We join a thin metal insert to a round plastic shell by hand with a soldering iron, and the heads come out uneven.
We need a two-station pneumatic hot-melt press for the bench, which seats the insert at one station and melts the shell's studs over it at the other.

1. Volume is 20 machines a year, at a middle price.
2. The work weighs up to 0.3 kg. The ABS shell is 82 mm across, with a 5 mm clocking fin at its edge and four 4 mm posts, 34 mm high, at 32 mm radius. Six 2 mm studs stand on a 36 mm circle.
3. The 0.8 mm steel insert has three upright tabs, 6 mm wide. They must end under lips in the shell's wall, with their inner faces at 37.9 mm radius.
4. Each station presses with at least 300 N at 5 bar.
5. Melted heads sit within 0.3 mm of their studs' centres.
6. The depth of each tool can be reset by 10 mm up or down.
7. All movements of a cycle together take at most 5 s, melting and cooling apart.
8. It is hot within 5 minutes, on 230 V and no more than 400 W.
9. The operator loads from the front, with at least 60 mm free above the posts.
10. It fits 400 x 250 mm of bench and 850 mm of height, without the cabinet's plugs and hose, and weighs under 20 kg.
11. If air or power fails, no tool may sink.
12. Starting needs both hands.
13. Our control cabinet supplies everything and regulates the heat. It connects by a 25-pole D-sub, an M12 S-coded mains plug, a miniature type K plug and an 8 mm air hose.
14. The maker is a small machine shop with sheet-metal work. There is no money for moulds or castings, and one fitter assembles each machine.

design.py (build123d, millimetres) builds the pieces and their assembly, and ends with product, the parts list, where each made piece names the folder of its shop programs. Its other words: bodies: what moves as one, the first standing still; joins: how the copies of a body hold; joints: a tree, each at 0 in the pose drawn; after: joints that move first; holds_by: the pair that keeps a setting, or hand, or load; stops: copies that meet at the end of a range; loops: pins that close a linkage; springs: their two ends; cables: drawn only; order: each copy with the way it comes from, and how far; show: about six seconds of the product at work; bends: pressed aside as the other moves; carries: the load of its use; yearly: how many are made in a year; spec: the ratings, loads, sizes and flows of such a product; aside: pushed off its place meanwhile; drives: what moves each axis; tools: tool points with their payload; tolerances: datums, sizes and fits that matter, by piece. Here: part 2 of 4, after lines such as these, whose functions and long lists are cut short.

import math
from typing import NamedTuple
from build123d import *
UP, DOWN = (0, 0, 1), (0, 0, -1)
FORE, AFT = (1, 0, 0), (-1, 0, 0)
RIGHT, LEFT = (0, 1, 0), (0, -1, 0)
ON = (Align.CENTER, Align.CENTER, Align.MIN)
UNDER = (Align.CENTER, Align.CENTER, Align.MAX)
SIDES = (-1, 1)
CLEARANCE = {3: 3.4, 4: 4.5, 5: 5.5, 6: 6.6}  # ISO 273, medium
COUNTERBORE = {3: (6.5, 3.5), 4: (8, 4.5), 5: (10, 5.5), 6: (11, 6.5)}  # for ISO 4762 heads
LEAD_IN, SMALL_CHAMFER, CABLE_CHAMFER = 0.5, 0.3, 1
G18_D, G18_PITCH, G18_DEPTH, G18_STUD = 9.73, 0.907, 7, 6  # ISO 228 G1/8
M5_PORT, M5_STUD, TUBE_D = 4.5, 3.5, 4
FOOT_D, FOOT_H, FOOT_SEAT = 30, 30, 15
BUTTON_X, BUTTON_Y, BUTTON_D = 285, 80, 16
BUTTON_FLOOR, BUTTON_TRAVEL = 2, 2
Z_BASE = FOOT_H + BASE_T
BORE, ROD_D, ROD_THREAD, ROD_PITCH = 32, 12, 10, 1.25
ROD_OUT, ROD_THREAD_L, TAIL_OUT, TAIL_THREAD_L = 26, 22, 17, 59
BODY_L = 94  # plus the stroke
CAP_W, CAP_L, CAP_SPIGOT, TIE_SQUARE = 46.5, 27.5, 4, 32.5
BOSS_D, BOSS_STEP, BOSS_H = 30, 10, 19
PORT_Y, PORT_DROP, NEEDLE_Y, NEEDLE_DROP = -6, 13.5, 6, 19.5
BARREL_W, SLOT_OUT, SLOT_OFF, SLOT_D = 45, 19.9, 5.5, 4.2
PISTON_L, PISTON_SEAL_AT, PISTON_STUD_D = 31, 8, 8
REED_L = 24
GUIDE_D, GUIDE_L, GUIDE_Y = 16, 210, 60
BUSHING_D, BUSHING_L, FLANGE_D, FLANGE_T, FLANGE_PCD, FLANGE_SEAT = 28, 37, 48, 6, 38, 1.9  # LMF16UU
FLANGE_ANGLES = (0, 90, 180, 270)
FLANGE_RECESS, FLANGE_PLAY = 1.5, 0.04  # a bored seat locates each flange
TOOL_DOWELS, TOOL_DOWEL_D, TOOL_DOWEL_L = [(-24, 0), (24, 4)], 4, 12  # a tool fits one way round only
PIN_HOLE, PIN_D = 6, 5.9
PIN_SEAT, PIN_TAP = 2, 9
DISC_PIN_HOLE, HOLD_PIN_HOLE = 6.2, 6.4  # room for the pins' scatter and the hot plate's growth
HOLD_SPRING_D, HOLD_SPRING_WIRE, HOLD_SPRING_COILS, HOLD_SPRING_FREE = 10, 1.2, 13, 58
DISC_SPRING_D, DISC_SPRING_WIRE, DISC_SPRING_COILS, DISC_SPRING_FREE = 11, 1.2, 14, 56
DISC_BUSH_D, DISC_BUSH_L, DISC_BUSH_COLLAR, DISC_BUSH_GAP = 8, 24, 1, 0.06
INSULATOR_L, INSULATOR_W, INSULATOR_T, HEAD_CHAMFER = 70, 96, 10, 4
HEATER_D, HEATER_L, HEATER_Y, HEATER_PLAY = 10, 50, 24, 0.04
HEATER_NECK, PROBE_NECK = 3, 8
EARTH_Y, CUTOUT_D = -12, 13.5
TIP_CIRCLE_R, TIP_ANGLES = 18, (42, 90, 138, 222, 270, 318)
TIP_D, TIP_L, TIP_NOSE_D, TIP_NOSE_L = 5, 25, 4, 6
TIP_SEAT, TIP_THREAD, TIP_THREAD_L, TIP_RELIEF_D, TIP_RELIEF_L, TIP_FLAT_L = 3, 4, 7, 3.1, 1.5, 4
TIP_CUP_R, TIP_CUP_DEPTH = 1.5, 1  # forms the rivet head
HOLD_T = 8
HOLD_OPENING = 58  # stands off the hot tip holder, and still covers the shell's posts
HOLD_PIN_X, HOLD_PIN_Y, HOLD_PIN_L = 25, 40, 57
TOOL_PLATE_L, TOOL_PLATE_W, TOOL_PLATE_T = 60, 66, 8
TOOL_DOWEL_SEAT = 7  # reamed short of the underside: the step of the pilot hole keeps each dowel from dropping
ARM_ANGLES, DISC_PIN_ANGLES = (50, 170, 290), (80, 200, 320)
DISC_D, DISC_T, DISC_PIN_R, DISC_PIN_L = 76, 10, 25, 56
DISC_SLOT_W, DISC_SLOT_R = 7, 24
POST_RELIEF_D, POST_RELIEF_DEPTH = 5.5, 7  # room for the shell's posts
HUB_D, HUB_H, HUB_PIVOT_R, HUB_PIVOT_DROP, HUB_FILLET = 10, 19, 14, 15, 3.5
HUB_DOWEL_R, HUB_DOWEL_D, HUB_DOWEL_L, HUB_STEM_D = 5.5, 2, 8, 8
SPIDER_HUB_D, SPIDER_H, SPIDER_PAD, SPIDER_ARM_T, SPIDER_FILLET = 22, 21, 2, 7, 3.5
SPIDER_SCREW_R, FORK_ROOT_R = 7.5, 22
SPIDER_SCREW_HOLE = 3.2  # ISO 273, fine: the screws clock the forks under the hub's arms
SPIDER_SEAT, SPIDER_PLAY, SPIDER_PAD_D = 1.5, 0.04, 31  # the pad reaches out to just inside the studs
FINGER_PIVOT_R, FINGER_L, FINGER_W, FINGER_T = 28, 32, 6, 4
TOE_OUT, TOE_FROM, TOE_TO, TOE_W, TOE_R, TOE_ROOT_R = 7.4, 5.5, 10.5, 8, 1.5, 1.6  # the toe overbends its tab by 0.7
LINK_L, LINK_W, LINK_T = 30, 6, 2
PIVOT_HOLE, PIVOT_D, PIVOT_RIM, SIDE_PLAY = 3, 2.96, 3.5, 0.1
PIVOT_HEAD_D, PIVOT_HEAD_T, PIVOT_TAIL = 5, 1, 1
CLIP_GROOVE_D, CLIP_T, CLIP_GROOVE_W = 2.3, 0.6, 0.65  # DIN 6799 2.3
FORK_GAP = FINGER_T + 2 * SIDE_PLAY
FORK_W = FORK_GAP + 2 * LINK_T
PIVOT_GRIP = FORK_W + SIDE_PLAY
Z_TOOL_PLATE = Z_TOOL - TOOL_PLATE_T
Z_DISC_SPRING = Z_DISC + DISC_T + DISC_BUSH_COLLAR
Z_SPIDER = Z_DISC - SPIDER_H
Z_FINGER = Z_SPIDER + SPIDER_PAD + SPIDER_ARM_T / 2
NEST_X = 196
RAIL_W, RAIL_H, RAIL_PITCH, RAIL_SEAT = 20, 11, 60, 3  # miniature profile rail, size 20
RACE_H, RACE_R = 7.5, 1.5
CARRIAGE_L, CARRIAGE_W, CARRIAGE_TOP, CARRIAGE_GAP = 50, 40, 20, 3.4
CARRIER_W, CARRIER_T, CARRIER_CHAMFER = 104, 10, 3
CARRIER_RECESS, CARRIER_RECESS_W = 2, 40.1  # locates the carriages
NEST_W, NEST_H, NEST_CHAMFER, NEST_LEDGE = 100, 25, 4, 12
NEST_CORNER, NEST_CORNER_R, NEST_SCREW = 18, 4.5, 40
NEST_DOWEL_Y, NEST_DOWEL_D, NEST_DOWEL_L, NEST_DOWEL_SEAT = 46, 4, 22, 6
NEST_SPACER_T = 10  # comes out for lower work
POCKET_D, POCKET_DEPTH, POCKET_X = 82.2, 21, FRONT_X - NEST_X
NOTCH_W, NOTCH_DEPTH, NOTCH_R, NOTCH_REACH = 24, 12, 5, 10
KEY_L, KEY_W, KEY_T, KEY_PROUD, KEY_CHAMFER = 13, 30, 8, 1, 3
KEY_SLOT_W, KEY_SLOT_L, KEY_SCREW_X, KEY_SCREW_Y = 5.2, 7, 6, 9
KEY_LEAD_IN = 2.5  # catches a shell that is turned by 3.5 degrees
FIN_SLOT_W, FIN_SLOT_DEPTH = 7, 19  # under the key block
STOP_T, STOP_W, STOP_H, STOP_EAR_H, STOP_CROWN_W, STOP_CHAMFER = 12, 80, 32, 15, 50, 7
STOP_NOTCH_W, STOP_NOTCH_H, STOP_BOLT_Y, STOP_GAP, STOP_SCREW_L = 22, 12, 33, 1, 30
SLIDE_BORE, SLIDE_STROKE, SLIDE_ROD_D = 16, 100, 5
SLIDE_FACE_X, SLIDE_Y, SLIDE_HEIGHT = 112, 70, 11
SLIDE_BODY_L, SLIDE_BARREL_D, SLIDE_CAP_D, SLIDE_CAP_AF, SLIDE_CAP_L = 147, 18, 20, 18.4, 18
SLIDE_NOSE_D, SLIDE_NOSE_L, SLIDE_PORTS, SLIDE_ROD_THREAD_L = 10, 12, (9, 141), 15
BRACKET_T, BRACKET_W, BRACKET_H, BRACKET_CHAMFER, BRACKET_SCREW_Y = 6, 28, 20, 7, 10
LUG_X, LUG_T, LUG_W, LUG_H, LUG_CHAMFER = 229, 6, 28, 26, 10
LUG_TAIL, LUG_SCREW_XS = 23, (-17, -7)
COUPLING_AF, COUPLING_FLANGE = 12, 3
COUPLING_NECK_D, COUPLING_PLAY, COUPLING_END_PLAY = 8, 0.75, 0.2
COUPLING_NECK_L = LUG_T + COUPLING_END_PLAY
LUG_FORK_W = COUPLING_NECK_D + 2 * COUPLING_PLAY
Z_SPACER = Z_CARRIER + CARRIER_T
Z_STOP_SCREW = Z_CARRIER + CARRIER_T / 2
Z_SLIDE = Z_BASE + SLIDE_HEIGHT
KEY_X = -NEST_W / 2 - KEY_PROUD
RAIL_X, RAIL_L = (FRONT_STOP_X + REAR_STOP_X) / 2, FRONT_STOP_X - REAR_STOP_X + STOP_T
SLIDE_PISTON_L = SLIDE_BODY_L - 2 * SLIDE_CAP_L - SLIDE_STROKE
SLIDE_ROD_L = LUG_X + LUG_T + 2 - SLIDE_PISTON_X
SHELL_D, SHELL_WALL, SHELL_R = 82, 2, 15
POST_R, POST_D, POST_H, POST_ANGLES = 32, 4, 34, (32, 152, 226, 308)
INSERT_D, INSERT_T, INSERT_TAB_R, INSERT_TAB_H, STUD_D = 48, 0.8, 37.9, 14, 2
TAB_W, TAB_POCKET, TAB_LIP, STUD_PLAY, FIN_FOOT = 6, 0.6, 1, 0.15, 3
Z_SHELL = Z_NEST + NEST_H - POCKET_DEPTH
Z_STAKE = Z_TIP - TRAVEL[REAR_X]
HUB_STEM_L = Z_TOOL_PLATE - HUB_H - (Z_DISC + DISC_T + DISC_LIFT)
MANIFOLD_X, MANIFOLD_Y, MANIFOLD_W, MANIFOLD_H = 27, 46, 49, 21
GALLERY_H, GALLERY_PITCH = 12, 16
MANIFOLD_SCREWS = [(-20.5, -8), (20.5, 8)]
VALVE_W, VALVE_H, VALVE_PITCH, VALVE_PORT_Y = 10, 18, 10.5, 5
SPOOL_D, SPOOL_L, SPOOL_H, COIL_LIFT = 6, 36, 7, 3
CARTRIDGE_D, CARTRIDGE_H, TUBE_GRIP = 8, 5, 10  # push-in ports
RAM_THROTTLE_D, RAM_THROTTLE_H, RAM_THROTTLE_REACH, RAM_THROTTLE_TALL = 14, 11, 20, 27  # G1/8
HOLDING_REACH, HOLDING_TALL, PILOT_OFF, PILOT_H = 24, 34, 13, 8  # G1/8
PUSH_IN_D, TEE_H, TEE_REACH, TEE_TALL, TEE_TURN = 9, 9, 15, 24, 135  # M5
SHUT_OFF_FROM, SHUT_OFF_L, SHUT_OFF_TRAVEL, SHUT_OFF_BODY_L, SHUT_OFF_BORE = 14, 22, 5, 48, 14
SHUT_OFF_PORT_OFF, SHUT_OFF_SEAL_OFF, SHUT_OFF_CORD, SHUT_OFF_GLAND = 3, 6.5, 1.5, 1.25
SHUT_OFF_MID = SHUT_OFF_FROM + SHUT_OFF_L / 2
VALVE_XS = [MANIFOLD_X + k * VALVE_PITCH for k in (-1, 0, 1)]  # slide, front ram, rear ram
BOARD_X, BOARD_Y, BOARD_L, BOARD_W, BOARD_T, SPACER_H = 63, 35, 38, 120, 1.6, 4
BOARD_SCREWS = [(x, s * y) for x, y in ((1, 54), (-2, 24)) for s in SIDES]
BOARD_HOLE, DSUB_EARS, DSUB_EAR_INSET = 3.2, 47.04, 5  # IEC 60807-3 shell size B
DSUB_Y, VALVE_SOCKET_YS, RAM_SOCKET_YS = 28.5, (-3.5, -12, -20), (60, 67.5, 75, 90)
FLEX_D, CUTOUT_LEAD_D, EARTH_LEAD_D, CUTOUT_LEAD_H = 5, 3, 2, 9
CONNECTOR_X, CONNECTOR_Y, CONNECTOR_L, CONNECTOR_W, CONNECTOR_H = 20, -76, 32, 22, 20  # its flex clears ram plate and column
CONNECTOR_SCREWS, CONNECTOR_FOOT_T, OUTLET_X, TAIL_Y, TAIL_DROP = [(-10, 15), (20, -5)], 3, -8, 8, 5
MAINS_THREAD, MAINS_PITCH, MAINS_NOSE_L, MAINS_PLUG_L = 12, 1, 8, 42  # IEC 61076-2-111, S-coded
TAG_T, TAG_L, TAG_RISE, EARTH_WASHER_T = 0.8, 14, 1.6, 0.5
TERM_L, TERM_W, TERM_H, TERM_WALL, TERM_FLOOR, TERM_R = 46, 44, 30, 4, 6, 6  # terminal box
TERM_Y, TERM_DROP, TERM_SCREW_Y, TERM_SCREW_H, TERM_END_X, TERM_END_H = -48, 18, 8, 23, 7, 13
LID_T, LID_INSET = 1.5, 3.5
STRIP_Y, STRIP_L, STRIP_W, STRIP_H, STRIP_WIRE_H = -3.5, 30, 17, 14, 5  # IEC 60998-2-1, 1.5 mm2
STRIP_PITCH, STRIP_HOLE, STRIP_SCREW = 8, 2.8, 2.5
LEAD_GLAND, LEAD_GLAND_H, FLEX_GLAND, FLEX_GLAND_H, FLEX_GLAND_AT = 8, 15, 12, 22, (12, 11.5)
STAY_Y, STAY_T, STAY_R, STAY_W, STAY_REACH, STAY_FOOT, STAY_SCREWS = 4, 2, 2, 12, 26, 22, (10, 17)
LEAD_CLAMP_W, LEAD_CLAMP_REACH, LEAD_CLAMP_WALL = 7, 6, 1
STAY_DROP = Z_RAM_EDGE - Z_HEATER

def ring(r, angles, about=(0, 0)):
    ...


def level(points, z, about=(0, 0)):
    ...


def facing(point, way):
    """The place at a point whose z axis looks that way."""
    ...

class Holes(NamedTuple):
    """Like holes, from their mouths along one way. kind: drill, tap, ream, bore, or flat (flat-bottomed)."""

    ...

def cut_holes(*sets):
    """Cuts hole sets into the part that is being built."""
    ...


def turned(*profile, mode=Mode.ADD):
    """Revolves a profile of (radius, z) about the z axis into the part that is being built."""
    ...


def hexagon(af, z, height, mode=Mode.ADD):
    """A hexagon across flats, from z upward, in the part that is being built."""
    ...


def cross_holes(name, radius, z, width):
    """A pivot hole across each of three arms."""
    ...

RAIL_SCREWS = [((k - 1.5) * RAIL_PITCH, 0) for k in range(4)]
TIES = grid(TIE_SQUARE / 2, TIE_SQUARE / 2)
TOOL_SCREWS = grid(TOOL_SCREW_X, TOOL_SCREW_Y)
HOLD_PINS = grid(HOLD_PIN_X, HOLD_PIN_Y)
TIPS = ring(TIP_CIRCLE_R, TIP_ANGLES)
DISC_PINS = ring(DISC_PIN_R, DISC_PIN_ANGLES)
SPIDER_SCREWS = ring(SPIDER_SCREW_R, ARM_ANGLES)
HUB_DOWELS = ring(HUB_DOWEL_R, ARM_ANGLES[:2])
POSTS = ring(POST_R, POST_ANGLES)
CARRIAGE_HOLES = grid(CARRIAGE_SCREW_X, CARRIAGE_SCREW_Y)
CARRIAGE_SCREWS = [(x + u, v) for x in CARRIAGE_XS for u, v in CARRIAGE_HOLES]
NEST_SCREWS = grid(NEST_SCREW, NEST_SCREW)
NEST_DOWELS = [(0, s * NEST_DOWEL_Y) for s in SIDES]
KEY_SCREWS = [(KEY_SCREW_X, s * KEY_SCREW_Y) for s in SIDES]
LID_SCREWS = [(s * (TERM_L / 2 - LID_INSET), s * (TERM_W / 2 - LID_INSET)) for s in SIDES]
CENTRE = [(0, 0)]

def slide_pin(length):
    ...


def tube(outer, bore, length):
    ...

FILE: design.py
def make_staking_tip():
    with BuildPart() as tip:
        turned((0, 0), (TIP_NOSE_D / 2, 0), (TIP_NOSE_D / 2, TIP_NOSE_L), (TIP_D / 2, TIP_NOSE_L + (TIP_D - TIP_NOSE_D) / 2),
               (TIP_D / 2, TIP_L), (TIP_RELIEF_D / 2, TIP_L), (TIP_RELIEF_D / 2, TIP_L + TIP_RELIEF_L),
               (TIP_THREAD / 2, TIP_L + TIP_RELIEF_L), (TIP_THREAD / 2, TIP_L + TIP_THREAD_L), (0, TIP_L + TIP_THREAD_L))
        chamfer(tip.edges().sort_by(Axis.Z)[-1], SMALL_CHAMFER)
        with Locations(*[(0, s * (TIP_NOSE_D + TIP_D) / 2, TIP_NOSE_L) for s in SIDES]):
            Box(TIP_D, TIP_D, TIP_FLAT_L, align=ON, mode=Mode.SUBTRACT)  # spanner flats
        with Locations((0, 0, TIP_CUP_DEPTH - TIP_CUP_R)):
            Sphere(TIP_CUP_R, mode=Mode.SUBTRACT)
    return tip.part


HOLD_HOLES = [Holes("slide pins", "drill", HOLD_PIN_HOLE, HOLD_T, DOWN, level(HOLD_PINS, HOLD_T), countersink=HOLD_PIN_HOLE + 2 * SMALL_CHAMFER)]


def make_hold_down_plate():
    with BuildPart() as plate:
        with BuildSketch() as outline:
            Rectangle(INSULATOR_L, INSULATOR_W)
            chamfer(outline.vertices(), HEAD_CHAMFER)
            Circle(HOLD_OPENING / 2, mode=Mode.SUBTRACT)
        extrude(amount=HOLD_T)
        cut_holes(*HOLD_HOLES)
    return plate.part


def make_hold_down_pin():
    return slide_pin(HOLD_PIN_L + PIN_SEAT)


def make_hold_down_spring():
    return tube(HOLD_SPRING_D, HOLD_SPRING_D - 2 * HOLD_SPRING_WIRE, HOLD_PIN_L - HOLD_T)


TERM_HOLES = [
    Holes("lid screws", "tap", 3, 6, DOWN, level(LID_SCREWS, TERM_H), through=False),
    Holes("terminal strip", "tap", STRIP_SCREW, TERM_FLOOR, UP, [(0, STRIP_Y, 0)]),
]
TERM_REAR_GLANDS = [(-TERM_L / 2, s * TERM_SCREW_Y, TERM_SCREW_H) for s in SIDES]
TERM_END_GLANDS = [(s * TERM_END_X, TERM_W / 2, TERM_END_H) for s in SIDES]
TERM_WALL_HOLES = [
    Holes("screws", "drill", CLEARANCE[4], TERM_WALL, AFT, [(TERM_L / 2, s * TERM_SCREW_Y, TERM_SCREW_H) for s in SIDES]),
    Holes("heater glands", "tap", LEAD_GLAND, TERM_WALL, FORE, TERM_REAR_GLANDS),
    Holes("cut-out and earth glands", "tap", LEAD_GLAND, TERM_WALL, LEFT, TERM_END_GLANDS),
    Holes("flex gland", "tap", FLEX_GLAND, TERM_FLOOR, UP, level([FLEX_GLAND_AT], 0)),
]


def make_terminal_box():
    """Rides on the ram plate, so that no lead of the hot parts flexes. A driver reaches its screws through the heaters' gland holes."""
    with BuildPart() as box:
        Box(TERM_L, TERM_W, TERM_H, align=ON)
        with BuildSketch(Plane.XY.offset(TERM_FLOOR)):
            RectangleRounded(TERM_L - 2 * TERM_WALL, TERM_W - 2 * TERM_WALL, TERM_R)
        extrude(amount=TERM_H, mode=Mode.SUBTRACT)
        cut_holes(*TERM_HOLES, *TERM_WALL_HOLES)
    return box.part


def make_terminal_lid():
    with BuildPart() as lid:
        with BuildSketch():
            RectangleRounded(TERM_L, TERM_W, LID_T)
            with Locations(*LID_SCREWS):
                Circle(CLEARANCE[3] / 2, mode=Mode.SUBTRACT)
        extrude(amount=LID_T)
    return lid.part


STAY_BEND = STAY_R + STAY_T
STAY_HOLES = [Holes("lead clamp", "tap", 3, STAY_T, UP, [(-STAY_REACH, STAY_DROP - LEAD_CLAMP_REACH, 0)])]


def stay_arm(end):
    """The stay's flat arm from x = end backward, and its leg."""
    with BuildSketch() as arm:
        with Locations((end, 0)):
            Rectangle(STAY_REACH + end, STAY_W, align=(Align.MAX, Align.CENTER))
        with Locations((-STAY_REACH, STAY_DROP / 2)):
            SlotCenterToCenter(STAY_DROP, STAY_W, rotation=90)
        fillet(arm.vertices().sort_by_distance((STAY_W / 2 - STAY_REACH, STAY_W / 2))[0], STAY_W / 2)
    return arm.sketch


def make_lead_stay():
    """Holds the thermocouple's lead just behind the block. Lies flat, its foot bent up at x = 0."""
    with BuildPart() as stay:
        with BuildSketch(Plane.XZ) as foot:
            Rectangle(2 * STAY_BEND, STAY_FOOT, align=(Align.MAX, Align.MIN))
            with Locations((-STAY_T, STAY_T)):
                Rectangle(2 * STAY_BEND, STAY_FOOT, align=(Align.MAX, Align.MIN), mode=Mode.SUBTRACT)
            for corner, radius in (((-STAY_T, STAY_T), STAY_R), ((0, 0), STAY_BEND)):
                fillet(foot.vertices().sort_by_distance(corner)[0], radius)
        extrude(amount=STAY_W / 2, both=True)
        extrude(stay_arm(-STAY_BEND), STAY_T, dir=UP)
        cut_holes(Holes("screws", "drill", CLEARANCE[3], STAY_T, AFT, [(0, 0, z) for z in STAY_SCREWS]), *STAY_HOLES)
    return stay.part


# ================================================================ seating tool
TOOL_PLATE_HOLES = [
    Holes("tool screws", "tap", 5, TOOL_PLATE_T, DOWN, level(TOOL_SCREWS, TOOL_PLATE_T)),
    Holes("pin screws", "drill", CLEARANCE[3], TOOL_PLATE_T, DOWN, level(DISC_PINS, TOOL_PLATE_T), counterbore=COUNTERBORE[3]),
    Holes("pin seats", "flat", PIN_HOLE, PIN_SEAT, UP, level(DISC_PINS, 0), through=False),
    Holes("hub screw", "drill", CLEARANCE[4], TOOL_PLATE_T, DOWN, level(CENTRE, TOOL_PLATE_T), counterbore=COUNTERBORE[4]),
    Holes("hub dowels", "ream", HUB_DOWEL_D, TOOL_PLATE_T, UP, level(HUB_DOWELS, 0)),
    Holes("tool dowels", "ream", TOOL_DOWEL_D, TOOL_DOWEL_SEAT, DOWN, level(TOOL_DOWELS, TOOL_PLATE_T), through=False),
]


def make_tool_plate():
    with BuildPart() as plate:
        Box(TOOL_PLATE_L, TOOL_PLATE_W, TOOL_PLATE_T, align=ON)
        cut_holes(*TOOL_PLATE_HOLES)
    return plate.part


HUB_HOLES = [
    Holes("screw", "tap", 4, 8, DOWN, level(CENTRE, HUB_H), through=False),
    Holes("dowels", "ream", HUB_DOWEL_D, HUB_DOWEL_L / 2, DOWN, level(HUB_DOWELS, HUB_H), through=False),
]
HUB_PIVOTS = cross_holes("link pivot", HUB_PIVOT_R, HUB_H - HUB_PIVOT_DROP, FINGER_T)


def star(hub_d, arm_w, reach, root_r):
    """A round hub with three arms."""
    with BuildSketch() as outline:
        Circle(hub_d / 2)
        with PolarLocations(reach / 2, 3, ARM_ANGLES[0]):
            Rectangle(reach, arm_w)
        roots = [v for edge in outline.edges().filter_by(GeomType.LINE) for v in edge.vertices() if math.hypot(v.X, v.Y) < reach / 2]
        fillet(roots, root_r)
    return outline.sketch


def make_link_hub():
    """Its stem lands on the disc when the fingers are spread: an insert that still stands high then gets the ram's whole force."""
    with BuildPart() as hub:
        extrude(star(HUB_D, FINGER_T, HUB_PIVOT_R + PIVOT_RIM, HUB_FILLET), HUB_H)
        Cylinder(HUB_STEM_D / 2, HUB_STEM_L, align=UNDER)
        cut_holes(*HUB_HOLES, *HUB_PIVOTS)
    return hub.part


DISC_HOLES = [
    Holes("guide bush", "ream", DISC_BUSH_D, DISC_T, DOWN, level(DISC_PINS[:1], DISC_T)),
    Holes("slide pins", "drill", DISC_PIN_HOLE, DISC_T, DOWN, level(DISC_PINS[1:], DISC_T), countersink=DISC_PIN_HOLE + 2 * LEAD_IN),
    Holes("spider screws", "drill", SPIDER_SCREW_HOLE, DISC_T, DOWN, level(SPIDER_SCREWS, DISC_T), counterbore=COUNTERBORE[3]),
    Holes("spider seat", "bore", SPIDER_HUB_D, SPIDER_SEAT, UP, level(CENTRE, 0), through=False),
    Holes("post reliefs", "flat", POST_RELIEF_D, POST_RELIEF_DEPTH, UP, level(POSTS, 0), through=False),
]


def make_disc():
    with BuildPart() as disc:
        with BuildSketch():
            Circle(DISC_D / 2)
            with PolarLocations(DISC_D / 2, 3, ARM_ANGLES[0]):
                SlotOverall(DISC_D - 2 * DISC_SLOT_R, DISC_SLOT_W, mode=Mode.SUBTRACT)
        extrude(amount=DISC_T)
        cut_holes(*DISC_HOLES)
    return disc.part


SPIDER_HOLES = [Holes("screws", "tap", 3, 8, DOWN, level(SPIDER_SCREWS, SPIDER_H + SPIDER_SEAT), through=False)]
SPIDER_PIVOTS = cross_holes("finger pivot", FINGER_PIVOT_R, Z_FINGER - Z_SPIDER, FORK_W)
SPIDER_REACH = FINGER_PIVOT_R + PIVOT_RIM


def make_spider():
    """Its hub and the roots of its arms land on the work; the arms' forks carry the fingers."""
    hub_d = SPIDER_HUB_D - SPIDER_PLAY
    with BuildPart() as spider:
        with BuildSketch():
            add(star(hub_d, FORK_W, SPIDER_REACH, SPIDER_FILLET))
            with PolarLocations(SPIDER_REACH, 3, ARM_ANGLES[0]):
                SlotOverall(2 * (SPIDER_REACH - FORK_ROOT_R), FORK_GAP, mode=Mode.SUBTRACT)
        extrude(amount=SPIDER_PAD + SPIDER_ARM_T)
        with BuildSketch():
            Circle(2 * SPIDER_REACH)
            Circle(SPIDER_PAD_D / 2, mode=Mode.SUBTRACT)
        extrude(amount=SPIDER_PAD, mode=Mode.SUBTRACT)
        Cylinder(hub_d / 2, SPIDER_H + SPIDER_SEAT, align=ON)
        chamfer(spider.edges().sort_by(Axis.Z)[-1], SMALL_CHAMFER)
        cut_holes(*SPIDER_HOLES, *SPIDER_PIVOTS)
    return spider.part


FINGER_HOLES = [Holes("pivots", "ream", PIVOT_HOLE, FINGER_T, DOWN, level([(0, 0), (0, FINGER_L)], FINGER_T / 2))]


def make_finger():
    """Lies flat, with the lower pivot at the origin; the wide toe looks along x."""
    with BuildPart() as finger:
        with BuildSketch() as outline:
            with Locations((0, FINGER_L / 2)):
                SlotCenterToCenter(FINGER_L, FINGER_W, rotation=90)
            with Locations((0, TOE_FROM)):
                Rectangle(TOE_OUT, TOE_TO - TOE_FROM, align=(Align.MIN, Align.MIN))
            fillet([outline.vertices().sort_by_distance((FINGER_W / 2, y))[0] for y in (TOE_FROM, TOE_TO)], TOE_ROOT_R)
            fillet(outline.vertices().group_by(Axis.X)[-1], TOE_R)
        extrude(amount=TOE_W / 2, both=True)
        with BuildSketch(Plane.YZ):
            Rectangle(4 * FINGER_L, FINGER_T)
            with Locations((TOE_FROM, 0)):
                Rectangle(TOE_TO - TOE_FROM, TOE_W, align=(Align.MIN, Align.CENTER))
        extrude(amount=2 * TOE_OUT, both=True, mode=Mode.INTERSECT)
        cut_holes(*FINGER_HOLES)
    return finger.part


LINK_HOLES = [Holes("pivots", "ream", PIVOT_HOLE, LINK_T, DOWN, level([(0, 0), (0, LINK_L)], LINK_T))]


def make_link():
    with BuildPart() as link:
        with BuildSketch():
            with Locations((0, LINK_L / 2)):
                SlotCenterToCenter(LINK_L, LINK_W, rotation=90)
        extrude(amount=LINK_T)
        cut_holes(*LINK_HOLES)
    return link.part


PIVOT_L = PIVOT_GRIP + CLIP_GROOVE_W + PIVOT_TAIL


def make_pivot_pin():
    with BuildPart() as pin:
        Cylinder(PIVOT_HEAD_D / 2, PIVOT_HEAD_T, align=UNDER)
        Cylinder(PIVOT_D / 2, PIVOT_L, align=ON)
        chamfer(pin.edges().sort_by(Axis.Z)[-1], SMALL_CHAMFER)
        with BuildSketch(Plane.XY.offset(PIVOT_GRIP)):
            Circle(PIVOT_D)
            Circle(CLIP_GROOVE_D / 2, mode=Mode.SUBTRACT)
        extrude(amount=CLIP_GROOVE_W, mode=Mode.SUBTRACT)
    return pin.part


def make_disc_pin():
    return slide_pin(DISC_PIN_L + PIN_SEAT)


def make_disc_bush():
    """A long guide inside the one spring, which would otherwise cock the disc on its pins."""
    with BuildPart() as bush:
        Cylinder((DISC_BUSH_D - DISC_BUSH_GAP) / 2, DISC_BUSH_L, align=ON)
        chamfer(bush.edges().filter_by(GeomType.CIRCLE), SMALL_CHAMFER)
        with Locations((0, 0, DISC_T)):
            Cylinder(DISC_SPRING_D / 2, DISC_BUSH_COLLAR, align=ON)
        Hole(PIN_HOLE / 2)
    return bush.part


def make_disc_spring():
    return tube(DISC_SPRING_D, DISC_SPRING_D - 2 * DISC_SPRING_WIRE, Z_TOOL_PLATE - Z_DISC_SPRING)


# ================================================================ slide and nest
CARRIER_HOLES = [
    Holes("carriage screws", "drill", CLEARANCE[4], CARRIER_T, DOWN, level(CARRIAGE_SCREWS, CARRIER_T), counterbore=COUNTERBORE[4]),
    Holes("nest screws", "tap", 5, CARRIER_T, DOWN, level(NEST_SCREWS, CARRIER_T)),
    Holes("nest dowels", "ream", NEST_DOWEL_D, NEST_DOWEL_SEAT, DOWN, level(NEST_DOWELS, CARRIER_T), through=False),
]
CARRIER_EDGE_HOLES = [Holes("lug", "tap", 4, 12, LEFT, [(LUG_X - NEST_X + x, CARRIER_W / 2, CARRIER_T / 2) for x in LUG_SCREW_XS], through=False)]


def make_carrier():
    with BuildPart() as plate:
        with BuildSketch() as outline:
            Rectangle(CARRIER_W, CARRIER_W)
            chamfer(outline.vertices(), CARRIER_CHAMFER)
        extrude(amount=CARRIER_T)
        Box(CARRIER_W, CARRIER_RECESS_W, CARRIER_RECESS, align=ON, mode=Mode.SUBTRACT)
        cut_holes(*CARRIER_HOLES, *CARRIER_EDGE_HOLES)
    return plate.part


NEST_SPACER_HOLES = [
    Holes("nest screws", "drill", CLEARANCE[5], NEST_SPACER_T, DOWN, level(NEST_SCREWS, NEST_SPACER_T)),
    Holes("nest dowels", "drill", CLEARANCE[4], NEST_SPACER_T, DOWN, level(NEST_DOWELS, NEST_SPACER_T)),
]


def make_nest_spacer():
    """The carrier's dowels reach through it, and so locate the nest with or without it."""
    with BuildPart() as spacer:
        with BuildSketch() as outline:
            Rectangle(CARRIER_W, CARRIER_W)
            chamfer(outline.vertices(), CARRIER_CHAMFER)
        extrude(amount=NEST_SPACER_T)
        cut_holes(*NEST_SPACER_HOLES)
    return spacer.part


NEST_HOLES = [
    Holes("shell pocket", "bore", POCKET_D, POCKET_DEPTH, DOWN, [(POCKET_X, 0, NEST_H)], through=False),
    Holes("screws", "drill", CLEARANCE[5], NEST_LEDGE, DOWN, level(NEST_SCREWS, NEST_LEDGE), countersink=11.2),  # ISO 10642 M5
    Holes("key block", "tap", 3, 9, DOWN, level(KEY_SCREWS, NEST_H, (KEY_X, 0)), through=False),
    Holes("dowels", "ream", NEST_DOWEL_D, NEST_DOWEL_L - NEST_DOWEL_SEAT + LEAD_IN, UP, level(NEST_DOWELS, 0), through=False),
]


def make_nest():
    with BuildPart() as nest:
        with BuildSketch() as outline:
            Rectangle(NEST_W, NEST_W)
            chamfer(outline.vertices(), NEST_CHAMFER)
            with Locations((KEY_X, 0)):
                Rectangle(KEY_L, KEY_W, align=(Align.MIN, Align.CENTER))
        extrude(amount=NEST_H)
        with BuildSketch(Plane.XY.offset(NEST_LEDGE)):
            with GridLocations(NEST_W, NEST_W, 2, 2):
                RectangleRounded(2 * NEST_CORNER, 2 * NEST_CORNER, NEST_CORNER_R)
        extrude(amount=NEST_H, mode=Mode.SUBTRACT)
        with BuildSketch(Plane.YZ.offset(NEST_W / 2)):  # finger notch with rounded lips
            with Locations((0, NEST_H)):
                Rectangle(NOTCH_W, 2 * NOTCH_DEPTH)
                Rectangle(NOTCH_W + 2 * NOTCH_R, 2 * NOTCH_R)
            with Locations(*[(s * (NOTCH_W / 2 + NOTCH_R), NEST_H - NOTCH_R) for s in SIDES]):
                Circle(NOTCH_R, mode=Mode.SUBTRACT)
        extrude(amount=-NOTCH_REACH, mode=Mode.SUBTRACT)
        with BuildSketch(Plane.XY.offset(NEST_H)):  # the only place where the shell's fin can go down
            with Locations((KEY_X + KEY_L, 0)):
                SlotOverall(2 * KEY_SLOT_L, FIN_SLOT_W)
        extrude(amount=-FIN_SLOT_DEPTH, mode=Mode.SUBTRACT)
        cut_holes(*NEST_HOLES)
    return nest.part


KEY_HOLES = [Holes("screws", "drill", CLEARANCE[3], KEY_T, DOWN, level(KEY_SCREWS, KEY_T), counterbore=COUNTERBORE[3])]


def make_key_block():
    """Its slot takes the shell's fin, and so clocks the studs under the tips."""
    with BuildPart() as block:
        with BuildSketch() as outline:
            Rectangle(KEY_L, KEY_W, align=(Align.MIN, Align.CENTER))
            chamfer(outline.vertices().group_by(Axis.X)[-1], KEY_CHAMFER)
            with Locations((KEY_L, 0)):
                SlotOverall(2 * KEY_SLOT_L, KEY_SLOT_W, mode=Mode.SUBTRACT)
        extrude(amount=KEY_T)
        chamfer([edge for edge in block.edges().group_by(Axis.Z)[-1] if abs(edge.center().Y) < KEY_SLOT_W and edge.center().X > 0], KEY_LEAD_IN)
        cut_holes(*KEY_HOLES)
    return block.part


STOP_HOLES = [
    Holes("stop screw", "tap", 6, STOP_T, AFT, [(STOP_T / 2, 0, Z_STOP_SCREW - Z_BASE)]),
    Holes("bolts", "drill", CLEARANCE[5], STOP_EAR_H, DOWN, [(0, s * STOP_BOLT_Y, STOP_EAR_H) for s in SIDES]),
]


def make_stop_block():
    """Bridges the end of the rail."""
    with BuildPart() as block:
        with BuildSketch(Plane.YZ) as outline:
            Rectangle(STOP_CROWN_W, STOP_H, align=(Align.CENTER, Align.MIN))
            chamfer(outline.vertices().group_by(Axis.Y)[-1], STOP_CHAMFER)
            Rectangle(STOP_W, STOP_EAR_H, align=(Align.CENTER, Align.MIN))
            Rectangle(STOP_NOTCH_W, STOP_NOTCH_H, align=(Align.CENTER, Align.MIN), mode=Mode.SUBTRACT)
        extrude(amount=STOP_T / 2, both=True)
        cut_holes(*STOP_HOLES)
    return block.part


BRACKET_HOLES = [Holes("cylinder nose", "drill", SLIDE_NOSE_D + 0.2, BRACKET_T, AFT, [(BRACKET_T, 0, SLIDE_HEIGHT)])]
BRACKET_EDGE_HOLES = [Holes("screws", "tap", 3, 9, UP, [(BRACKET_T / 2, s * BRACKET_SCREW_Y, 0) for s in SIDES], through=False)]


def make_cylinder_bracket():
    with BuildPart() as bracket:
        with BuildSketch(Plane.YZ) as outline:
            Rectangle(BRACKET_W, BRACKET_H, align=(Align.CENTER, Align.MIN))
            chamfer(outline.vertices().group_by(Axis.Y)[-1], BRACKET_CHAMFER)
        extrude(amount=BRACKET_T)
        cut_holes(*BRACKET_HOLES, *BRACKET_EDGE_HOLES)
    return bracket.part


LUG_TAIL_HOLES = [Holes("screws", "drill", CLEARANCE[4], LUG_T, RIGHT, [(x, 0, -CARRIER_T / 2) for x in LUG_SCREW_XS])]


def make_drive_lug():
    """Its origin is on the carrier's top edge, at the rear face of the blade; the blade's fork drops over the rod coupling."""
    with BuildPart() as lug:
        with BuildSketch(Plane.YZ) as blade:
            Rectangle(LUG_W, LUG_H, align=(Align.MIN, Align.MAX))
            chamfer([blade.vertices().sort_by_distance(p)[0] for p in ((LUG_W, 0), (0, -LUG_H))], LUG_CHAMFER)
            chamfer(blade.vertices().sort_by_distance((LUG_W, -LUG_H))[0], CARRIER_CHAMFER)
            with Locations((SLIDE_Y - CARRIER_W / 2, -LUG_H)):
                SlotCenterToCenter(2 * (LUG_H - Z_SPACER + Z_SLIDE), LUG_FORK_W, rotation=90, mode=Mode.SUBTRACT)
        extrude(amount=LUG_T)
        Box(LUG_TAIL, LUG_T, CARRIER_T, align=(Align.MAX, Align.MIN, Align.MAX))
        cut_holes(*LUG_TAIL_HOLES)
    return lug.part


COUPLING_L = COUPLING_NECK_L + 2 * COUPLING_FLANGE


def make_rod_coupling():
    """Locked on the slide's piston rod. Its flanges push and pull the lug, and its neck floats in the fork."""
    with BuildPart() as coupling:
        Cylinder(COUPLING_NECK_D / 2, COUPLING_L, align=ON)
        for z in (0, COUPLING_L - COUPLING_FLANGE):
            hexagon(COUPLING_AF, z, COUPLING_FLANGE)
        Hole(SLIDE_ROD_D / 2)
    return coupling.part


def make_junction_board():
    with BuildPart() as board:
        Box(BOARD_L, BOARD_W, BOARD_T, align=ON)
        with Locations(*BOARD_SCREWS, *[(DSUB_EAR_INSET - BOARD_L / 2, BOARD_Y - DSUB_Y + s * DSUB_EARS / 2) for s in SIDES]):
            Hole(BOARD_HOLE / 2)
    return board.part


# ================================================================ the work, as it leaves the press
def make_shell():
    r, seat = SHELL_D / 2, Z_STAKE - INSERT_T - Z_SHELL
    with BuildPart() as shell:
        Cylinder(r, POCKET_DEPTH, align=ON)
        fillet(shell.edges().sort_by(Axis.Z)[0], SHELL_R)
        offset(amount=-SHELL_WALL, openings=shell.faces().sort_by(Axis.Z)[-1])
        turned((TIP_CIRCLE_R - 2, 1), (TIP_CIRCLE_R + 2, 1), (TIP_CIRCLE_R + 2, seat), (TIP_CIRCLE_R - 2, seat))
        with Locations(*level(TIPS, seat)):
            Cylinder(STUD_D / 2, INSERT_T + TIP_CUP_DEPTH / 2, align=ON)
        with Locations(*level(TIPS, seat + INSERT_T)):  # staked heads
            Sphere(TIP_CUP_R - 0.03, arc_size1=math.degrees(math.asin(1 - TIP_CUP_DEPTH / TIP_CUP_R)), align=ON)
        with Locations(*level(POSTS, POST_H)):
            Cylinder(POST_D / 2, POST_H - 2.5, align=UNDER)
            Cylinder(POST_D / 4, 8, align=UNDER, mode=Mode.SUBTRACT)
        for angle, top in ((0, 17), (12, 17), (100, 18), (128, 26), (138, 26), (212, 26), (250, 18), (336, 19), (348, 17)):
            with BuildSketch(Plane.XZ.rotated((0, 0, angle))):  # ribs
                Polygon((r - 11, 2), (r - 5, 5.5), (r - 1.5, 12), (r - 1.5, top), (r - 11, top), align=None)
            extrude(amount=0.7, both=True)
        with BuildSketch(Plane.XZ):  # the fin runs on down the outside
            Polygon((-r - 4, FIN_FOOT), (-r + 7, FIN_FOOT), (-r + 1, 12), (-r + 1, POCKET_DEPTH), (-r + 2, POCKET_DEPTH), (-r + 2, POCKET_DEPTH + 5.5),
                    (-r - 4, POCKET_DEPTH + 5.5), align=None)
        extrude(amount=KEY_SLOT_W / 2 - 0.1, both=True)
        wall, lip = r - SHELL_WALL, seat + INSERT_TAB_H + 0.1
        with PolarLocations(wall, 3, ARM_ANGLES[0]):  # each tab is pressed into a pocket, and stays under its lip
            with Locations((0, 0, lip)):
                Box(2 * TAB_POCKET, TAB_W + 2, INSERT_TAB_H / 2, align=UNDER, mode=Mode.SUBTRACT)
                Box(2 * TAB_LIP, TAB_W, POCKET_DEPTH - lip, align=ON)
    return shell.part


def make_shell_insert():
    with BuildPart() as insert:
        Cylinder(INSERT_D / 2, INSERT_T, align=ON)
        for angle in ARM_ANGLES:
            with BuildSketch(Plane.XZ.rotated((0, 0, angle))):  # tabs
                Polygon((INSERT_D / 2 - 2, 0), (INSERT_TAB_R - 4, 0), (INSERT_TAB_R + INSERT_T, 8), (INSERT_TAB_R + INSERT_T, INSERT_TAB_H),
                        (INSERT_TAB_R, INSERT_TAB_H), (INSERT_TAB_R, 8.2), (INSERT_TAB_R - 4.5, INSERT_T), (INSERT_D / 2 - 2, INSERT_T), align=None)
            extrude(amount=TAB_W / 2, both=True)
        with Locations(*TIPS):
            Hole((STUD_D + STUD_PLAY) / 2)
        Hole(4)
    return insert.part

# ================================================================ bought: ram cylinders
def cylinder_barrel(stroke):
    """Extruded, with two switch slots on each of three sides."""
    with BuildPart() as barrel:
        with BuildSketch():
            RectangleRounded(BARREL_W, BARREL_W, (BARREL_W - TIE_SQUARE) / 2)
            Circle(BORE / 2, mode=Mode.SUBTRACT)
            with Locations(*TIES):
                Circle(2.5, mode=Mode.SUBTRACT)
            with Locations(*[Rot(Z=a) for a in (90, 180, 270)]):
                with Locations(*[(SLOT_OUT, s * SLOT_OFF) for s in SIDES]):
                    Circle(SLOT_D / 2, mode=Mode.SUBTRACT)
                    Rectangle(5, 3, align=(Align.MIN, Align.CENTER), mode=Mode.SUBTRACT)
                with Locations(*[(BARREL_W / 2, s * 10) for s in SIDES]):
                    Rectangle(6, 2, mode=Mode.SUBTRACT)
            with Locations(*[(BARREL_W / 2, s * 12) for s in SIDES]):
                Rectangle(2, 2, mode=Mode.SUBTRACT)
        extrude(amount=BODY_L + stroke - 2 * CAP_L)
    return barrel.part


def make_cylinder_cap():
    """Its outer face is z = 0; port and cushion needle look along x."""
    half = CAP_W / 2
    with BuildPart() as cap:
        with BuildSketch():
            RectangleRounded(CAP_W, CAP_W, (CAP_W - TIE_SQUARE) / 2)
            with PolarLocations(half, 3, 90, 270):
                RectangleRounded(11.5, 20, 1.5, mode=Mode.SUBTRACT)
        extrude(amount=-CAP_L)
        for angle in (90, 180, 270):
            with BuildSketch(Plane.XZ.rotated((0, 0, angle))):  # the rib between the switch slots runs out on the cap
                Polygon((half - 6, -CAP_L), (half, -CAP_L), (half, -17), (half - 6, -11), align=None)
            extrude(amount=3, both=True)
        inner = -CAP_L - CAP_SPIGOT
        turned((0, inner), (15.95, inner), (15.95, inner + 1), (14.5, inner + 1), (14.5, inner + 3), (15.95, inner + 3), (15.95, -1),
               (BOSS_D / 2 - 0.03, -1), (BOSS_D / 2 - 0.03, BOSS_STEP - 0.5), (14.5, BOSS_STEP), (12.5, BOSS_STEP), (12.5, BOSS_STEP + 1.5),
               (13.5, BOSS_STEP + 2), (13.5, BOSS_H - 0.5), (13, BOSS_H), (0, BOSS_H))
        turned((0, inner), (10, inner), (10, -30), (11.5, -30), (11.5, -26), (10, -26), (10, -8), (6.3, -8), (6.3, -6), (7, -6), (7, 9),
               (6.3, 9), (6.3, 12), (10, 12), (10, 18), (9, 18), (9, BOSS_H), (0, BOSS_H), mode=Mode.SUBTRACT)  # cushion room, bush and seal seats
        cut_holes(Holes("tie bolts", "drill", 5, CAP_L, DOWN, level(TIES, 0), counterbore=(10, 18)),
                  Holes("port", "drill", 5, half - 4, AFT, [(half, PORT_Y, -PORT_DROP)], counterbore=(G18_D, G18_DEPTH)),
                  Holes("needle", "drill", 3, half - 6, AFT, [(half, NEEDLE_Y, -NEEDLE_DROP)], counterbore=(8, 5)),
                  Holes("cushion bypass", "drill", 1.5, -inner - NEEDLE_DROP, UP, [(11.5, NEEDLE_Y, inner)]))
    return cap.part


def make_tie_bolt():
    with BuildPart() as bolt:
        turned((0, -40), (2.5, -40), (2.5, -18), (4.8, -18), (4.8, -0.5), (3, -0.5), (3, -15), (0, -15))
        hexagon(6.2, -3, 3, mode=Mode.SUBTRACT)
    return bolt.part


def make_cushion_needle():
    with BuildPart() as needle:
        turned((0, -14), (1.5, -10), (1.5, -5), (3.4, -5), (3.4, -0.5), (0, -0.5))
        Box(7, 1, 4, mode=Mode.SUBTRACT)
    return needle.part


def lip_seal(outer, bore, height):
    """A U-cup whose lips look along z."""
    a, b = bore / 2, outer / 2
    with BuildPart() as seal:
        turned((a, 0), (b, 0), (b, height), (b - 0.8, height), ((a + b) / 2, height / 2), (a + 0.8, height), (a, height))
    return seal.part


def make_cap_o_ring():
    with BuildPart() as seal:
        Torus(BORE / 2 - 0.75, 0.75)
    return seal.part


def rod_length(stroke):
    return ROD_OUT + BODY_L + 2 * stroke + TAIL_OUT


def piston_rod(stroke):
    """Two rods, joined through the piston by a stud; the lower shoulder is z = 0."""
    piston_top = ROD_OUT + BODY_L + stroke - CAP_L - CAP_SPIGOT
    with BuildPart() as rod:
        with Locations((0, 0, -ROD_THREAD_L)):
            Cylinder(ROD_THREAD / 2, ROD_THREAD_L + rod_length(stroke) + TAIL_THREAD_L, align=ON)
        chamfer(rod.edges().filter_by(GeomType.CIRCLE), 1)
        Cylinder(ROD_D / 2, rod_length(stroke), align=ON)
        with Locations(*[(0, s * (ROD_THREAD / 2 + 1.05), 0) for s in SIDES]):
            Box(ROD_D, 2, 6, align=ON, mode=Mode.SUBTRACT)  # spanner flats
        with BuildSketch(Plane.XY.offset(piston_top)):
            Circle(ROD_D)
            Circle(PISTON_STUD_D / 2, mode=Mode.SUBTRACT)
        extrude(amount=-PISTON_L, mode=Mode.SUBTRACT)
    return rod.part


def make_piston():
    r, half = BORE / 2 - 0.2, PISTON_L / 2
    with BuildPart() as piston:
        turned((ROD_D / 2, half), (PISTON_STUD_D / 2, half), (PISTON_STUD_D / 2, 0),
               (11, 0), (11, 2.5), (14.5, 2.5), (14.5, 4), (r, 4), (r, PISTON_SEAL_AT), (12, PISTON_SEAL_AT),
               (12, PISTON_SEAL_AT + 4), (r, PISTON_SEAL_AT + 4), (r, half), (8, half), (8, half + 15), (7, half + 18), (ROD_D / 2, half + 18))
        mirror(about=Plane.XY)
    return piston.part


def make_ball_bushing():
    with BuildPart() as bushing:
        Cylinder((FLANGE_D - FLANGE_PLAY) / 2, FLANGE_T, align=ON)
        Cylinder(BUSHING_D / 2, BUSHING_L, align=ON)
        chamfer(bushing.edges().sort_by(Axis.Z)[-1], LEAD_IN)
        cut_holes(Holes("balls", "drill", GUIDE_D + 0.04, BUSHING_L, DOWN, level(CENTRE, BUSHING_L), counterbore=(23, 1)),
                  Holes("screws", "drill", CLEARANCE[4], FLANGE_T, DOWN, level(ring(FLANGE_PCD / 2, FLANGE_ANGLES), FLANGE_T),
                        counterbore=(7.5, FLANGE_T - FLANGE_SEAT)))
    return bushing.part


def make_ram_switch():
    with BuildPart() as switch:
        Cylinder(SLOT_D / 2, REED_L)
        Box(2.8, BARREL_W / 2 - SLOT_OUT, REED_L, align=(Align.CENTER, Align.MIN, Align.CENTER))
    return switch.part


# ================================================================ bought: slide
def make_rail():
    with BuildPart() as rail:
        with BuildSketch(Plane.YZ):
            Rectangle(RAIL_W, RAIL_H, align=(Align.CENTER, Align.MIN))
            with Locations(*[(s * RAIL_W / 2, RACE_H) for s in SIDES]):
                Circle(RACE_R, mode=Mode.SUBTRACT)
        extrude(amount=RAIL_L / 2, both=True)
        cut_holes(Holes("screws", "drill", 6, RAIL_H, DOWN, level(RAIL_SCREWS, RAIL_H), counterbore=(9.5, RAIL_H - RAIL_SEAT)))
    return rail.part


def make_carriage():
    with BuildPart() as carriage:
        with Locations((0, 0, CARRIAGE_GAP)):
            Box(CARRIAGE_L - 14, CARRIAGE_W, CARRIAGE_TOP - CARRIAGE_GAP, align=ON)
            Box(CARRIAGE_L, CARRIAGE_W - 1, CARRIAGE_TOP - CARRIAGE_GAP - 0.5, align=ON)  # ball returns and wipers
        with BuildSketch(Plane.YZ):
            Rectangle(RAIL_W + 0.6, RAIL_H + 0.3, align=(Align.CENTER, Align.MIN))
            with Locations(*[(s * RAIL_W / 2, RACE_H) for s in SIDES]):
                Circle(RACE_R - 0.02, mode=Mode.SUBTRACT)
        extrude(amount=CARRIAGE_L, both=True, mode=Mode.SUBTRACT)
        cut_holes(Holes("screws", "tap", 4, 6, DOWN, level(CARRIAGE_HOLES, CARRIAGE_TOP)))
    return carriage.part


def make_slide_cylinder():
    """Its mounting face is z = 0, the nose looks along z and the ports along x."""
    cap, barrel, end = SLIDE_CAP_D / 2, SLIDE_BARREL_D / 2, -SLIDE_BODY_L
    with BuildPart() as body:
        turned((0, end), (cap - 0.5, end), (cap, end + 0.5), (cap, end + 10), (barrel - 1, end + 10), (barrel - 1, end + 12),
               (barrel, end + 13), (barrel, end + 15), (barrel - 0.6, end + 16), (barrel, end + 17), (barrel, -17), (barrel - 0.6, -16),
               (barrel, -15), (barrel, -13), (cap, -13), (cap, 0), (SLIDE_NOSE_D / 2, 0), (SLIDE_NOSE_D / 2, SLIDE_NOSE_L), (0, SLIDE_NOSE_L))
        with PolarLocations(SLIDE_CAP_AF / 2 + 1, 4):
            Box(2, SLIDE_CAP_D, SLIDE_BODY_L, align=UNDER, mode=Mode.SUBTRACT)
        cut_holes(Holes("bore", "drill", SLIDE_BORE, SLIDE_BODY_L - 2 * SLIDE_CAP_L, DOWN, level(CENTRE, -SLIDE_CAP_L)),
                  Holes("air ways", "drill", 7, SLIDE_BODY_L - 8, DOWN, level(CENTRE, -4)),
                  Holes("rod bush", "drill", SLIDE_ROD_D + 0.06, 2 * SLIDE_NOSE_L, DOWN, level(CENTRE, SLIDE_NOSE_L)),
                  Holes("ports", "drill", 2, SLIDE_CAP_AF / 2, AFT, [(SLIDE_CAP_AF / 2, 0, -z) for z in SLIDE_PORTS], counterbore=(5, M5_PORT)))
    return body.part


def make_slide_rod():
    with BuildPart() as rod:
        Cylinder(SLIDE_ROD_D / 2, SLIDE_ROD_L, align=ON)
        chamfer(rod.edges().sort_by(Axis.Z)[-1], LEAD_IN)
        Cylinder(SLIDE_BORE / 2 - 0.03, SLIDE_PISTON_L, align=UNDER)
    return rod.part


def make_slide_switch():
    with BuildPart() as switch:
        Cylinder(SLIDE_BARREL_D / 2 + 0.3, 4)
        with Locations((SLIDE_BARREL_D / 2 + 2, 0)):
            Box(5, 5, 16)
        Hole(SLIDE_BARREL_D / 2)
    return switch.part


# ================================================================ bought: air supply
GALLERY_YS = (-GALLERY_PITCH, 0, GALLERY_PITCH)  # exhaust, supply, exhaust


def make_manifold():
    with BuildPart() as manifold:
        Box(MANIFOLD_W, MANIFOLD_W, MANIFOLD_H, align=ON)
        for s, way in ((-1, FORE), (1, AFT)):
            cut_holes(Holes("galleries", "drill", 7, MANIFOLD_W / 2, way, [(s * MANIFOLD_W / 2, y, GALLERY_H) for y in GALLERY_YS],
                            counterbore=(G18_D, G18_DEPTH)))
        cut_holes(Holes("valve feeds", "drill", 3, MANIFOLD_H - GALLERY_H, DOWN, [(x - MANIFOLD_X, y, MANIFOLD_H) for x in VALVE_XS for y in GALLERY_YS]),
                  Holes("screws", "drill", CLEARANCE[3], MANIFOLD_H, UP, level(MANIFOLD_SCREWS, 0)))
    return manifold.part


def solenoid_valve(overrides):
    """Its pilots, one or two, are all at the coil end; each has a manual override."""
    with BuildPart() as valve:
        with BuildSketch(Plane.YZ):  # body, pilot and coil
            Polygon((23, 0), (23, VALVE_H), (-20, VALVE_H), (-20, VALVE_H - 2), (-27, VALVE_H - 2), (-27, VALVE_H + 2), (-43, VALVE_H + 2),
                    (-43, COIL_LIFT), (-24, COIL_LIFT), (-24, 0), align=None)
        extrude(amount=VALVE_W / 2, both=True)
        with Locations((0, -23.5, VALVE_H - 2)), GridLocations(VALVE_W / 2, 0, overrides, 1):
            Cylinder(2, 1.5, align=ON)
        ports = [(0, s * VALVE_PORT_Y) for s in SIDES]
        with Locations(*level(ports, VALVE_H)):
            Cylinder(CARTRIDGE_D / 2, CARTRIDGE_H, align=ON)
        cut_holes(Holes("spool", "drill", SPOOL_D, SPOOL_L + 4, RIGHT, [(0, -SPOOL_L / 2 - 2, SPOOL_H)]),
                  Holes("feeds", "drill", 3, SPOOL_H, UP, [(0, y, 0) for y in GALLERY_YS]),
                  Holes("ports", "drill", 3, VALVE_H + CARTRIDGE_H - SPOOL_H, DOWN, level(ports, VALVE_H + CARTRIDGE_H), counterbore=(TUBE_D, TUBE_GRIP)))
    return valve.part


def valve_spool(land):
    """With its third land beyond a port it feeds that port at rest; with the land beside the supply it vents both."""
    with BuildPart() as spool:
        Cylinder(1.5, SPOOL_L + 4)
        with Locations(*[(0, 0, z) for z in (-19, -2.5, land, 19)]):
            Cylinder(SPOOL_D / 2, 1.6)
    return spool.part


def push_in_branch(stud, height, reach):
    """A 4 mm push-in mouth that looks along -y, and its air way from the stud, in the part that is being built."""
    with Locations(facing((0, 0, height), LEFT)):
        Cylinder(PUSH_IN_D / 2, reach, align=ON)
    cut_holes(Holes("air way", "drill", 2.5, stud + height + 1.5, UP, level(CENTRE, -stud)),
              Holes("tube", "drill", 2, reach, RIGHT, [(0, -reach, height)], counterbore=(TUBE_D, TUBE_GRIP)))


def throttle(thread, stud, d, height, reach, tall):
    """A swivel banjo on a hollow screw, with a lock nut and a knurled needle on top."""
    with BuildPart() as fitting:
        Cylinder(thread / 2, stud, align=UNDER)
        Cylinder(d / 2, tall - 8.5, align=ON)
        hexagon(round(0.85 * d), tall - 8.5, 3)
        hexagon(7, tall - 5.5, 2)
        Cylinder(3, tall, align=ON)
        push_in_branch(stud, height, reach)
    return fitting.part


def make_holding_valve():
    """A throttle with a check valve, which lets air out of the cylinder only while the pilot port, along x, has pressure."""
    with BuildPart() as valve:
        add(throttle(G18_D, G18_STUD, RAM_THROTTLE_D, RAM_THROTTLE_H, HOLDING_REACH, HOLDING_TALL))
        with Locations(facing((PILOT_H, -PILOT_OFF, RAM_THROTTLE_H), AFT)):
            Cylinder(PUSH_IN_D / 2 - 0.5, PILOT_H - 2.5, align=ON)
        cut_holes(Holes("pilot", "tap", 5, M5_PORT, AFT, [(PILOT_H, -PILOT_OFF, RAM_THROTTLE_H)]))
    return valve.part


def make_pilot_tee():
    with BuildPart() as tee:
        Cylinder(2.5, M5_STUD, align=UNDER)
        hexagon(8, 0, 3)
        with Locations((0, 0, 3)):
            Cylinder(PUSH_IN_D / 2 + 0.2, TEE_TALL - 3, align=ON)
        push_in_branch(M5_STUD, TEE_H, TEE_REACH)
        cut_holes(Holes("run", "drill", 2.5, TEE_TALL - TEE_H, DOWN, level(CENTRE, TEE_TALL), counterbore=(TUBE_D, TUBE_GRIP)))
    return tee.part


def make_silencer():
    with BuildPart() as silencer:
        Cylinder(G18_D / 2, G18_STUD, align=UNDER)
        hexagon(12, 0, 6)
        turned((0, 6), (5.5, 6), (4, 17), (0, 17))
        cut_holes(Holes("air way", "drill", 5, 20, UP, level(CENTRE, -G18_STUD)))
    return silencer.part


def make_blanking_plug():
    with BuildPart() as plug:
        Cylinder(G18_D / 2, G18_STUD, align=UNDER)
        hexagon(12, 0, 4)
    return plug.part


def make_shut_off_body():
    """A wall parts inlet from outlet; the air goes round it by two rings of cross holes and the sleeve's chamber."""
    end = SHUT_OFF_FROM + SHUT_OFF_L + SHUT_OFF_TRAVEL
    with BuildPart() as body:
        Cylinder(G18_D / 2, G18_STUD, align=UNDER)
        Cylinder(SHUT_OFF_BORE / 2 - 0.03, SHUT_OFF_BODY_L, align=ON)
        hexagon(17, 2, SHUT_OFF_FROM - 2)
        hexagon(15, end, SHUT_OFF_BODY_L - end)
        cut_holes(Holes("inlet", "drill", 6, SHUT_OFF_BODY_L - SHUT_OFF_MID - 1, DOWN, level(CENTRE, SHUT_OFF_BODY_L), counterbore=(G18_D, G18_DEPTH)),
                  Holes("outlet", "drill", 6, G18_STUD + SHUT_OFF_MID - 1, UP, level(CENTRE, -G18_STUD)))
        with Locations(*[Pos(Z=SHUT_OFF_MID + s * SHUT_OFF_PORT_OFF) * Rot(Z=a) * Rot(Y=90) for s in SIDES for a in (0, 60, 120)]):
            Cylinder(1, SHUT_OFF_BORE, mode=Mode.SUBTRACT)
    return body.part


def make_shut_off_sleeve():
    """Pulled back, it shuts the inlet and lets the outlet's holes vent under its relieved end."""
    r, half = SHUT_OFF_BORE / 2, SHUT_OFF_L / 2
    with BuildPart() as sleeve:
        with BuildSketch(Plane.XZ):  # the waist flares out to a rim
            with BuildLine():
                Polyline((13, 7), (13, 8.5), (11, half), (r, half), (r, 0), (10.5, 0), (10.5, 2))
                TangentArc((10.5, 2), (13, 7), tangent=(0, 1))
            make_face()
        revolve(axis=Axis.Z)
        for depth, z, length in ((1.6, 0, 4.5), (SHUT_OFF_GLAND, SHUT_OFF_SEAL_OFF - 1, 2), (1, half - 3, 3)):  # chamber, gland, vent
            with Locations((0, 0, z)):
                Cylinder(r + depth, length, align=ON, mode=Mode.SUBTRACT)
        mirror(about=Plane.XY)
    return sleeve.part


def make_shut_off_seal():
    with BuildPart() as seal:
        Torus((SHUT_OFF_BORE + SHUT_OFF_GLAND) / 2, SHUT_OFF_CORD / 2)
    return seal.part


def make_gallery_plug():
    with BuildPart() as plug:
        Cylinder(G18_D / 2, G18_DEPTH, align=UNDER)
        hexagon(5, -4, 4, mode=Mode.SUBTRACT)
    return plug.part


def make_inlet_fitting():
    with BuildPart() as fitting:
        turned((0, -G18_STUD), (G18_D / 2, -G18_STUD), (G18_D / 2, 0), (5.5, 0), (5.5, 11), (7, 11), (7, 13), (0, 13))
        hexagon(14, 0, 9)
        cut_holes(Holes("8 mm tube", "drill", 6, 13 + G18_STUD, DOWN, level(CENTRE, 13), counterbore=(8, 11)))
    return fitting.part


# ================================================================ bought: electrics and feet
def make_foot():
    with BuildPart() as foot:
        Cylinder(FOOT_D / 2, FOOT_H, align=ON)
        fillet(foot.edges().sort_by(Axis.Z)[0], 1)
        cut_holes(Holes("screw", "drill", CLEARANCE[6], FOOT_H, UP, level(CENTRE, 0), counterbore=(12, FOOT_SEAT)))
    return foot.part


def make_button_body():
    with BuildPart() as body:
        turned((0, -22), (BUTTON_D / 2, -22), (BUTTON_D / 2, 0), (9, 0), (9, 7), (7.6, 7), (7.6, BUTTON_FLOOR), (0, BUTTON_FLOOR))
        with Locations(*[(0, y, -22) for y in (-5, 0, 5)]):
            Box(2.8, 0.6, 8, align=UNDER)  # common, make and break tags
    return body.part


def make_button_cap():
    with BuildPart() as cap:
        turned((0, 0), (7.5, 0), (7.5, 5.5), (8.5, 5.5), (8.5, 9), (0, 9))
        fillet(cap.edges().sort_by(Axis.Z)[-1], 1)
    return cap.part


def make_cartridge_heater():
    with BuildPart() as heater:
        Cylinder((HEATER_D - HEATER_PLAY) / 2, HEATER_L, align=UNDER)
        chamfer(heater.edges().sort_by(Axis.Z)[0], LEAD_IN)
        Cylinder(3.5, HEATER_NECK, align=ON)
    return heater.part


def make_thermocouple():
    with BuildPart() as probe:
        Cylinder(3, 8, align=UNDER)
        hexagon(8, 0, 4)
        Cylinder(2, PROBE_NECK, align=ON)
    return probe.part


def make_thermal_cut_out():
    with BuildPart() as switch:
        Cylinder(2, 6, align=UNDER)
        hexagon(14, 0, 3)
        Cylinder(CUTOUT_D / 2, 12, align=ON)
        cut_holes(Holes("potted lead", "drill", CUTOUT_LEAD_D, CUTOUT_D / 2, FORE, [(-CUTOUT_D / 2, 0, CUTOUT_LEAD_H)]))
    return switch.part


def make_earth_tag():
    with BuildPart() as tag:
        Cylinder(4, TAG_T, align=ON)
        Box(3, TAG_L, TAG_T, align=(Align.CENTER, Align.MIN, Align.MIN))
        with Locations(facing((0, TAG_L, TAG_RISE), LEFT)):
            Cylinder(1.5, 5, align=ON)
        Hole(2.15)
    return tag.part


def make_power_connector():
    """Hangs from z = 0. The cabinet's inlet looks along -x, the head's outlet down, and the earth tail leaves at the front."""
    with BuildPart() as housing:
        Box(CONNECTOR_L, CONNECTOR_W, CONNECTOR_H, align=UNDER)
        fillet(housing.edges().filter_by(Axis.X).group_by(Axis.Z)[0], 2)
        with Locations(*CONNECTOR_SCREWS):
            Box(9, 9, CONNECTOR_FOOT_T, align=UNDER)
        with BuildSketch(Plane((-CONNECTOR_L / 2, 0, -CONNECTOR_H / 2), x_dir=UP, z_dir=AFT)):  # shroud, pins and key
            Circle(MAINS_THREAD / 2)
            Circle(MAINS_THREAD / 2 - 1.5, mode=Mode.SUBTRACT)
            with PolarLocations(2.5, 3, 60):
                Circle(0.75)
            with Locations((MAINS_THREAD / 2 - 1.5, 0)):
                Rectangle(2, 1.5)
        extrude(amount=MAINS_THREAD)
        cut_holes(Holes("outlet", "flat", MAINS_THREAD, MAINS_NOSE_L + 1, UP, [(OUTLET_X, 0, -CONNECTOR_H)]),
                  Holes("earth tail", "drill", EARTH_LEAD_D, 4, AFT, [(CONNECTOR_L / 2, TAIL_Y, -TAIL_DROP)]),
                  Holes("screws", "drill", CLEARANCE[3], CONNECTOR_FOOT_T, DOWN, level(CONNECTOR_SCREWS, 0)))
    return housing.part
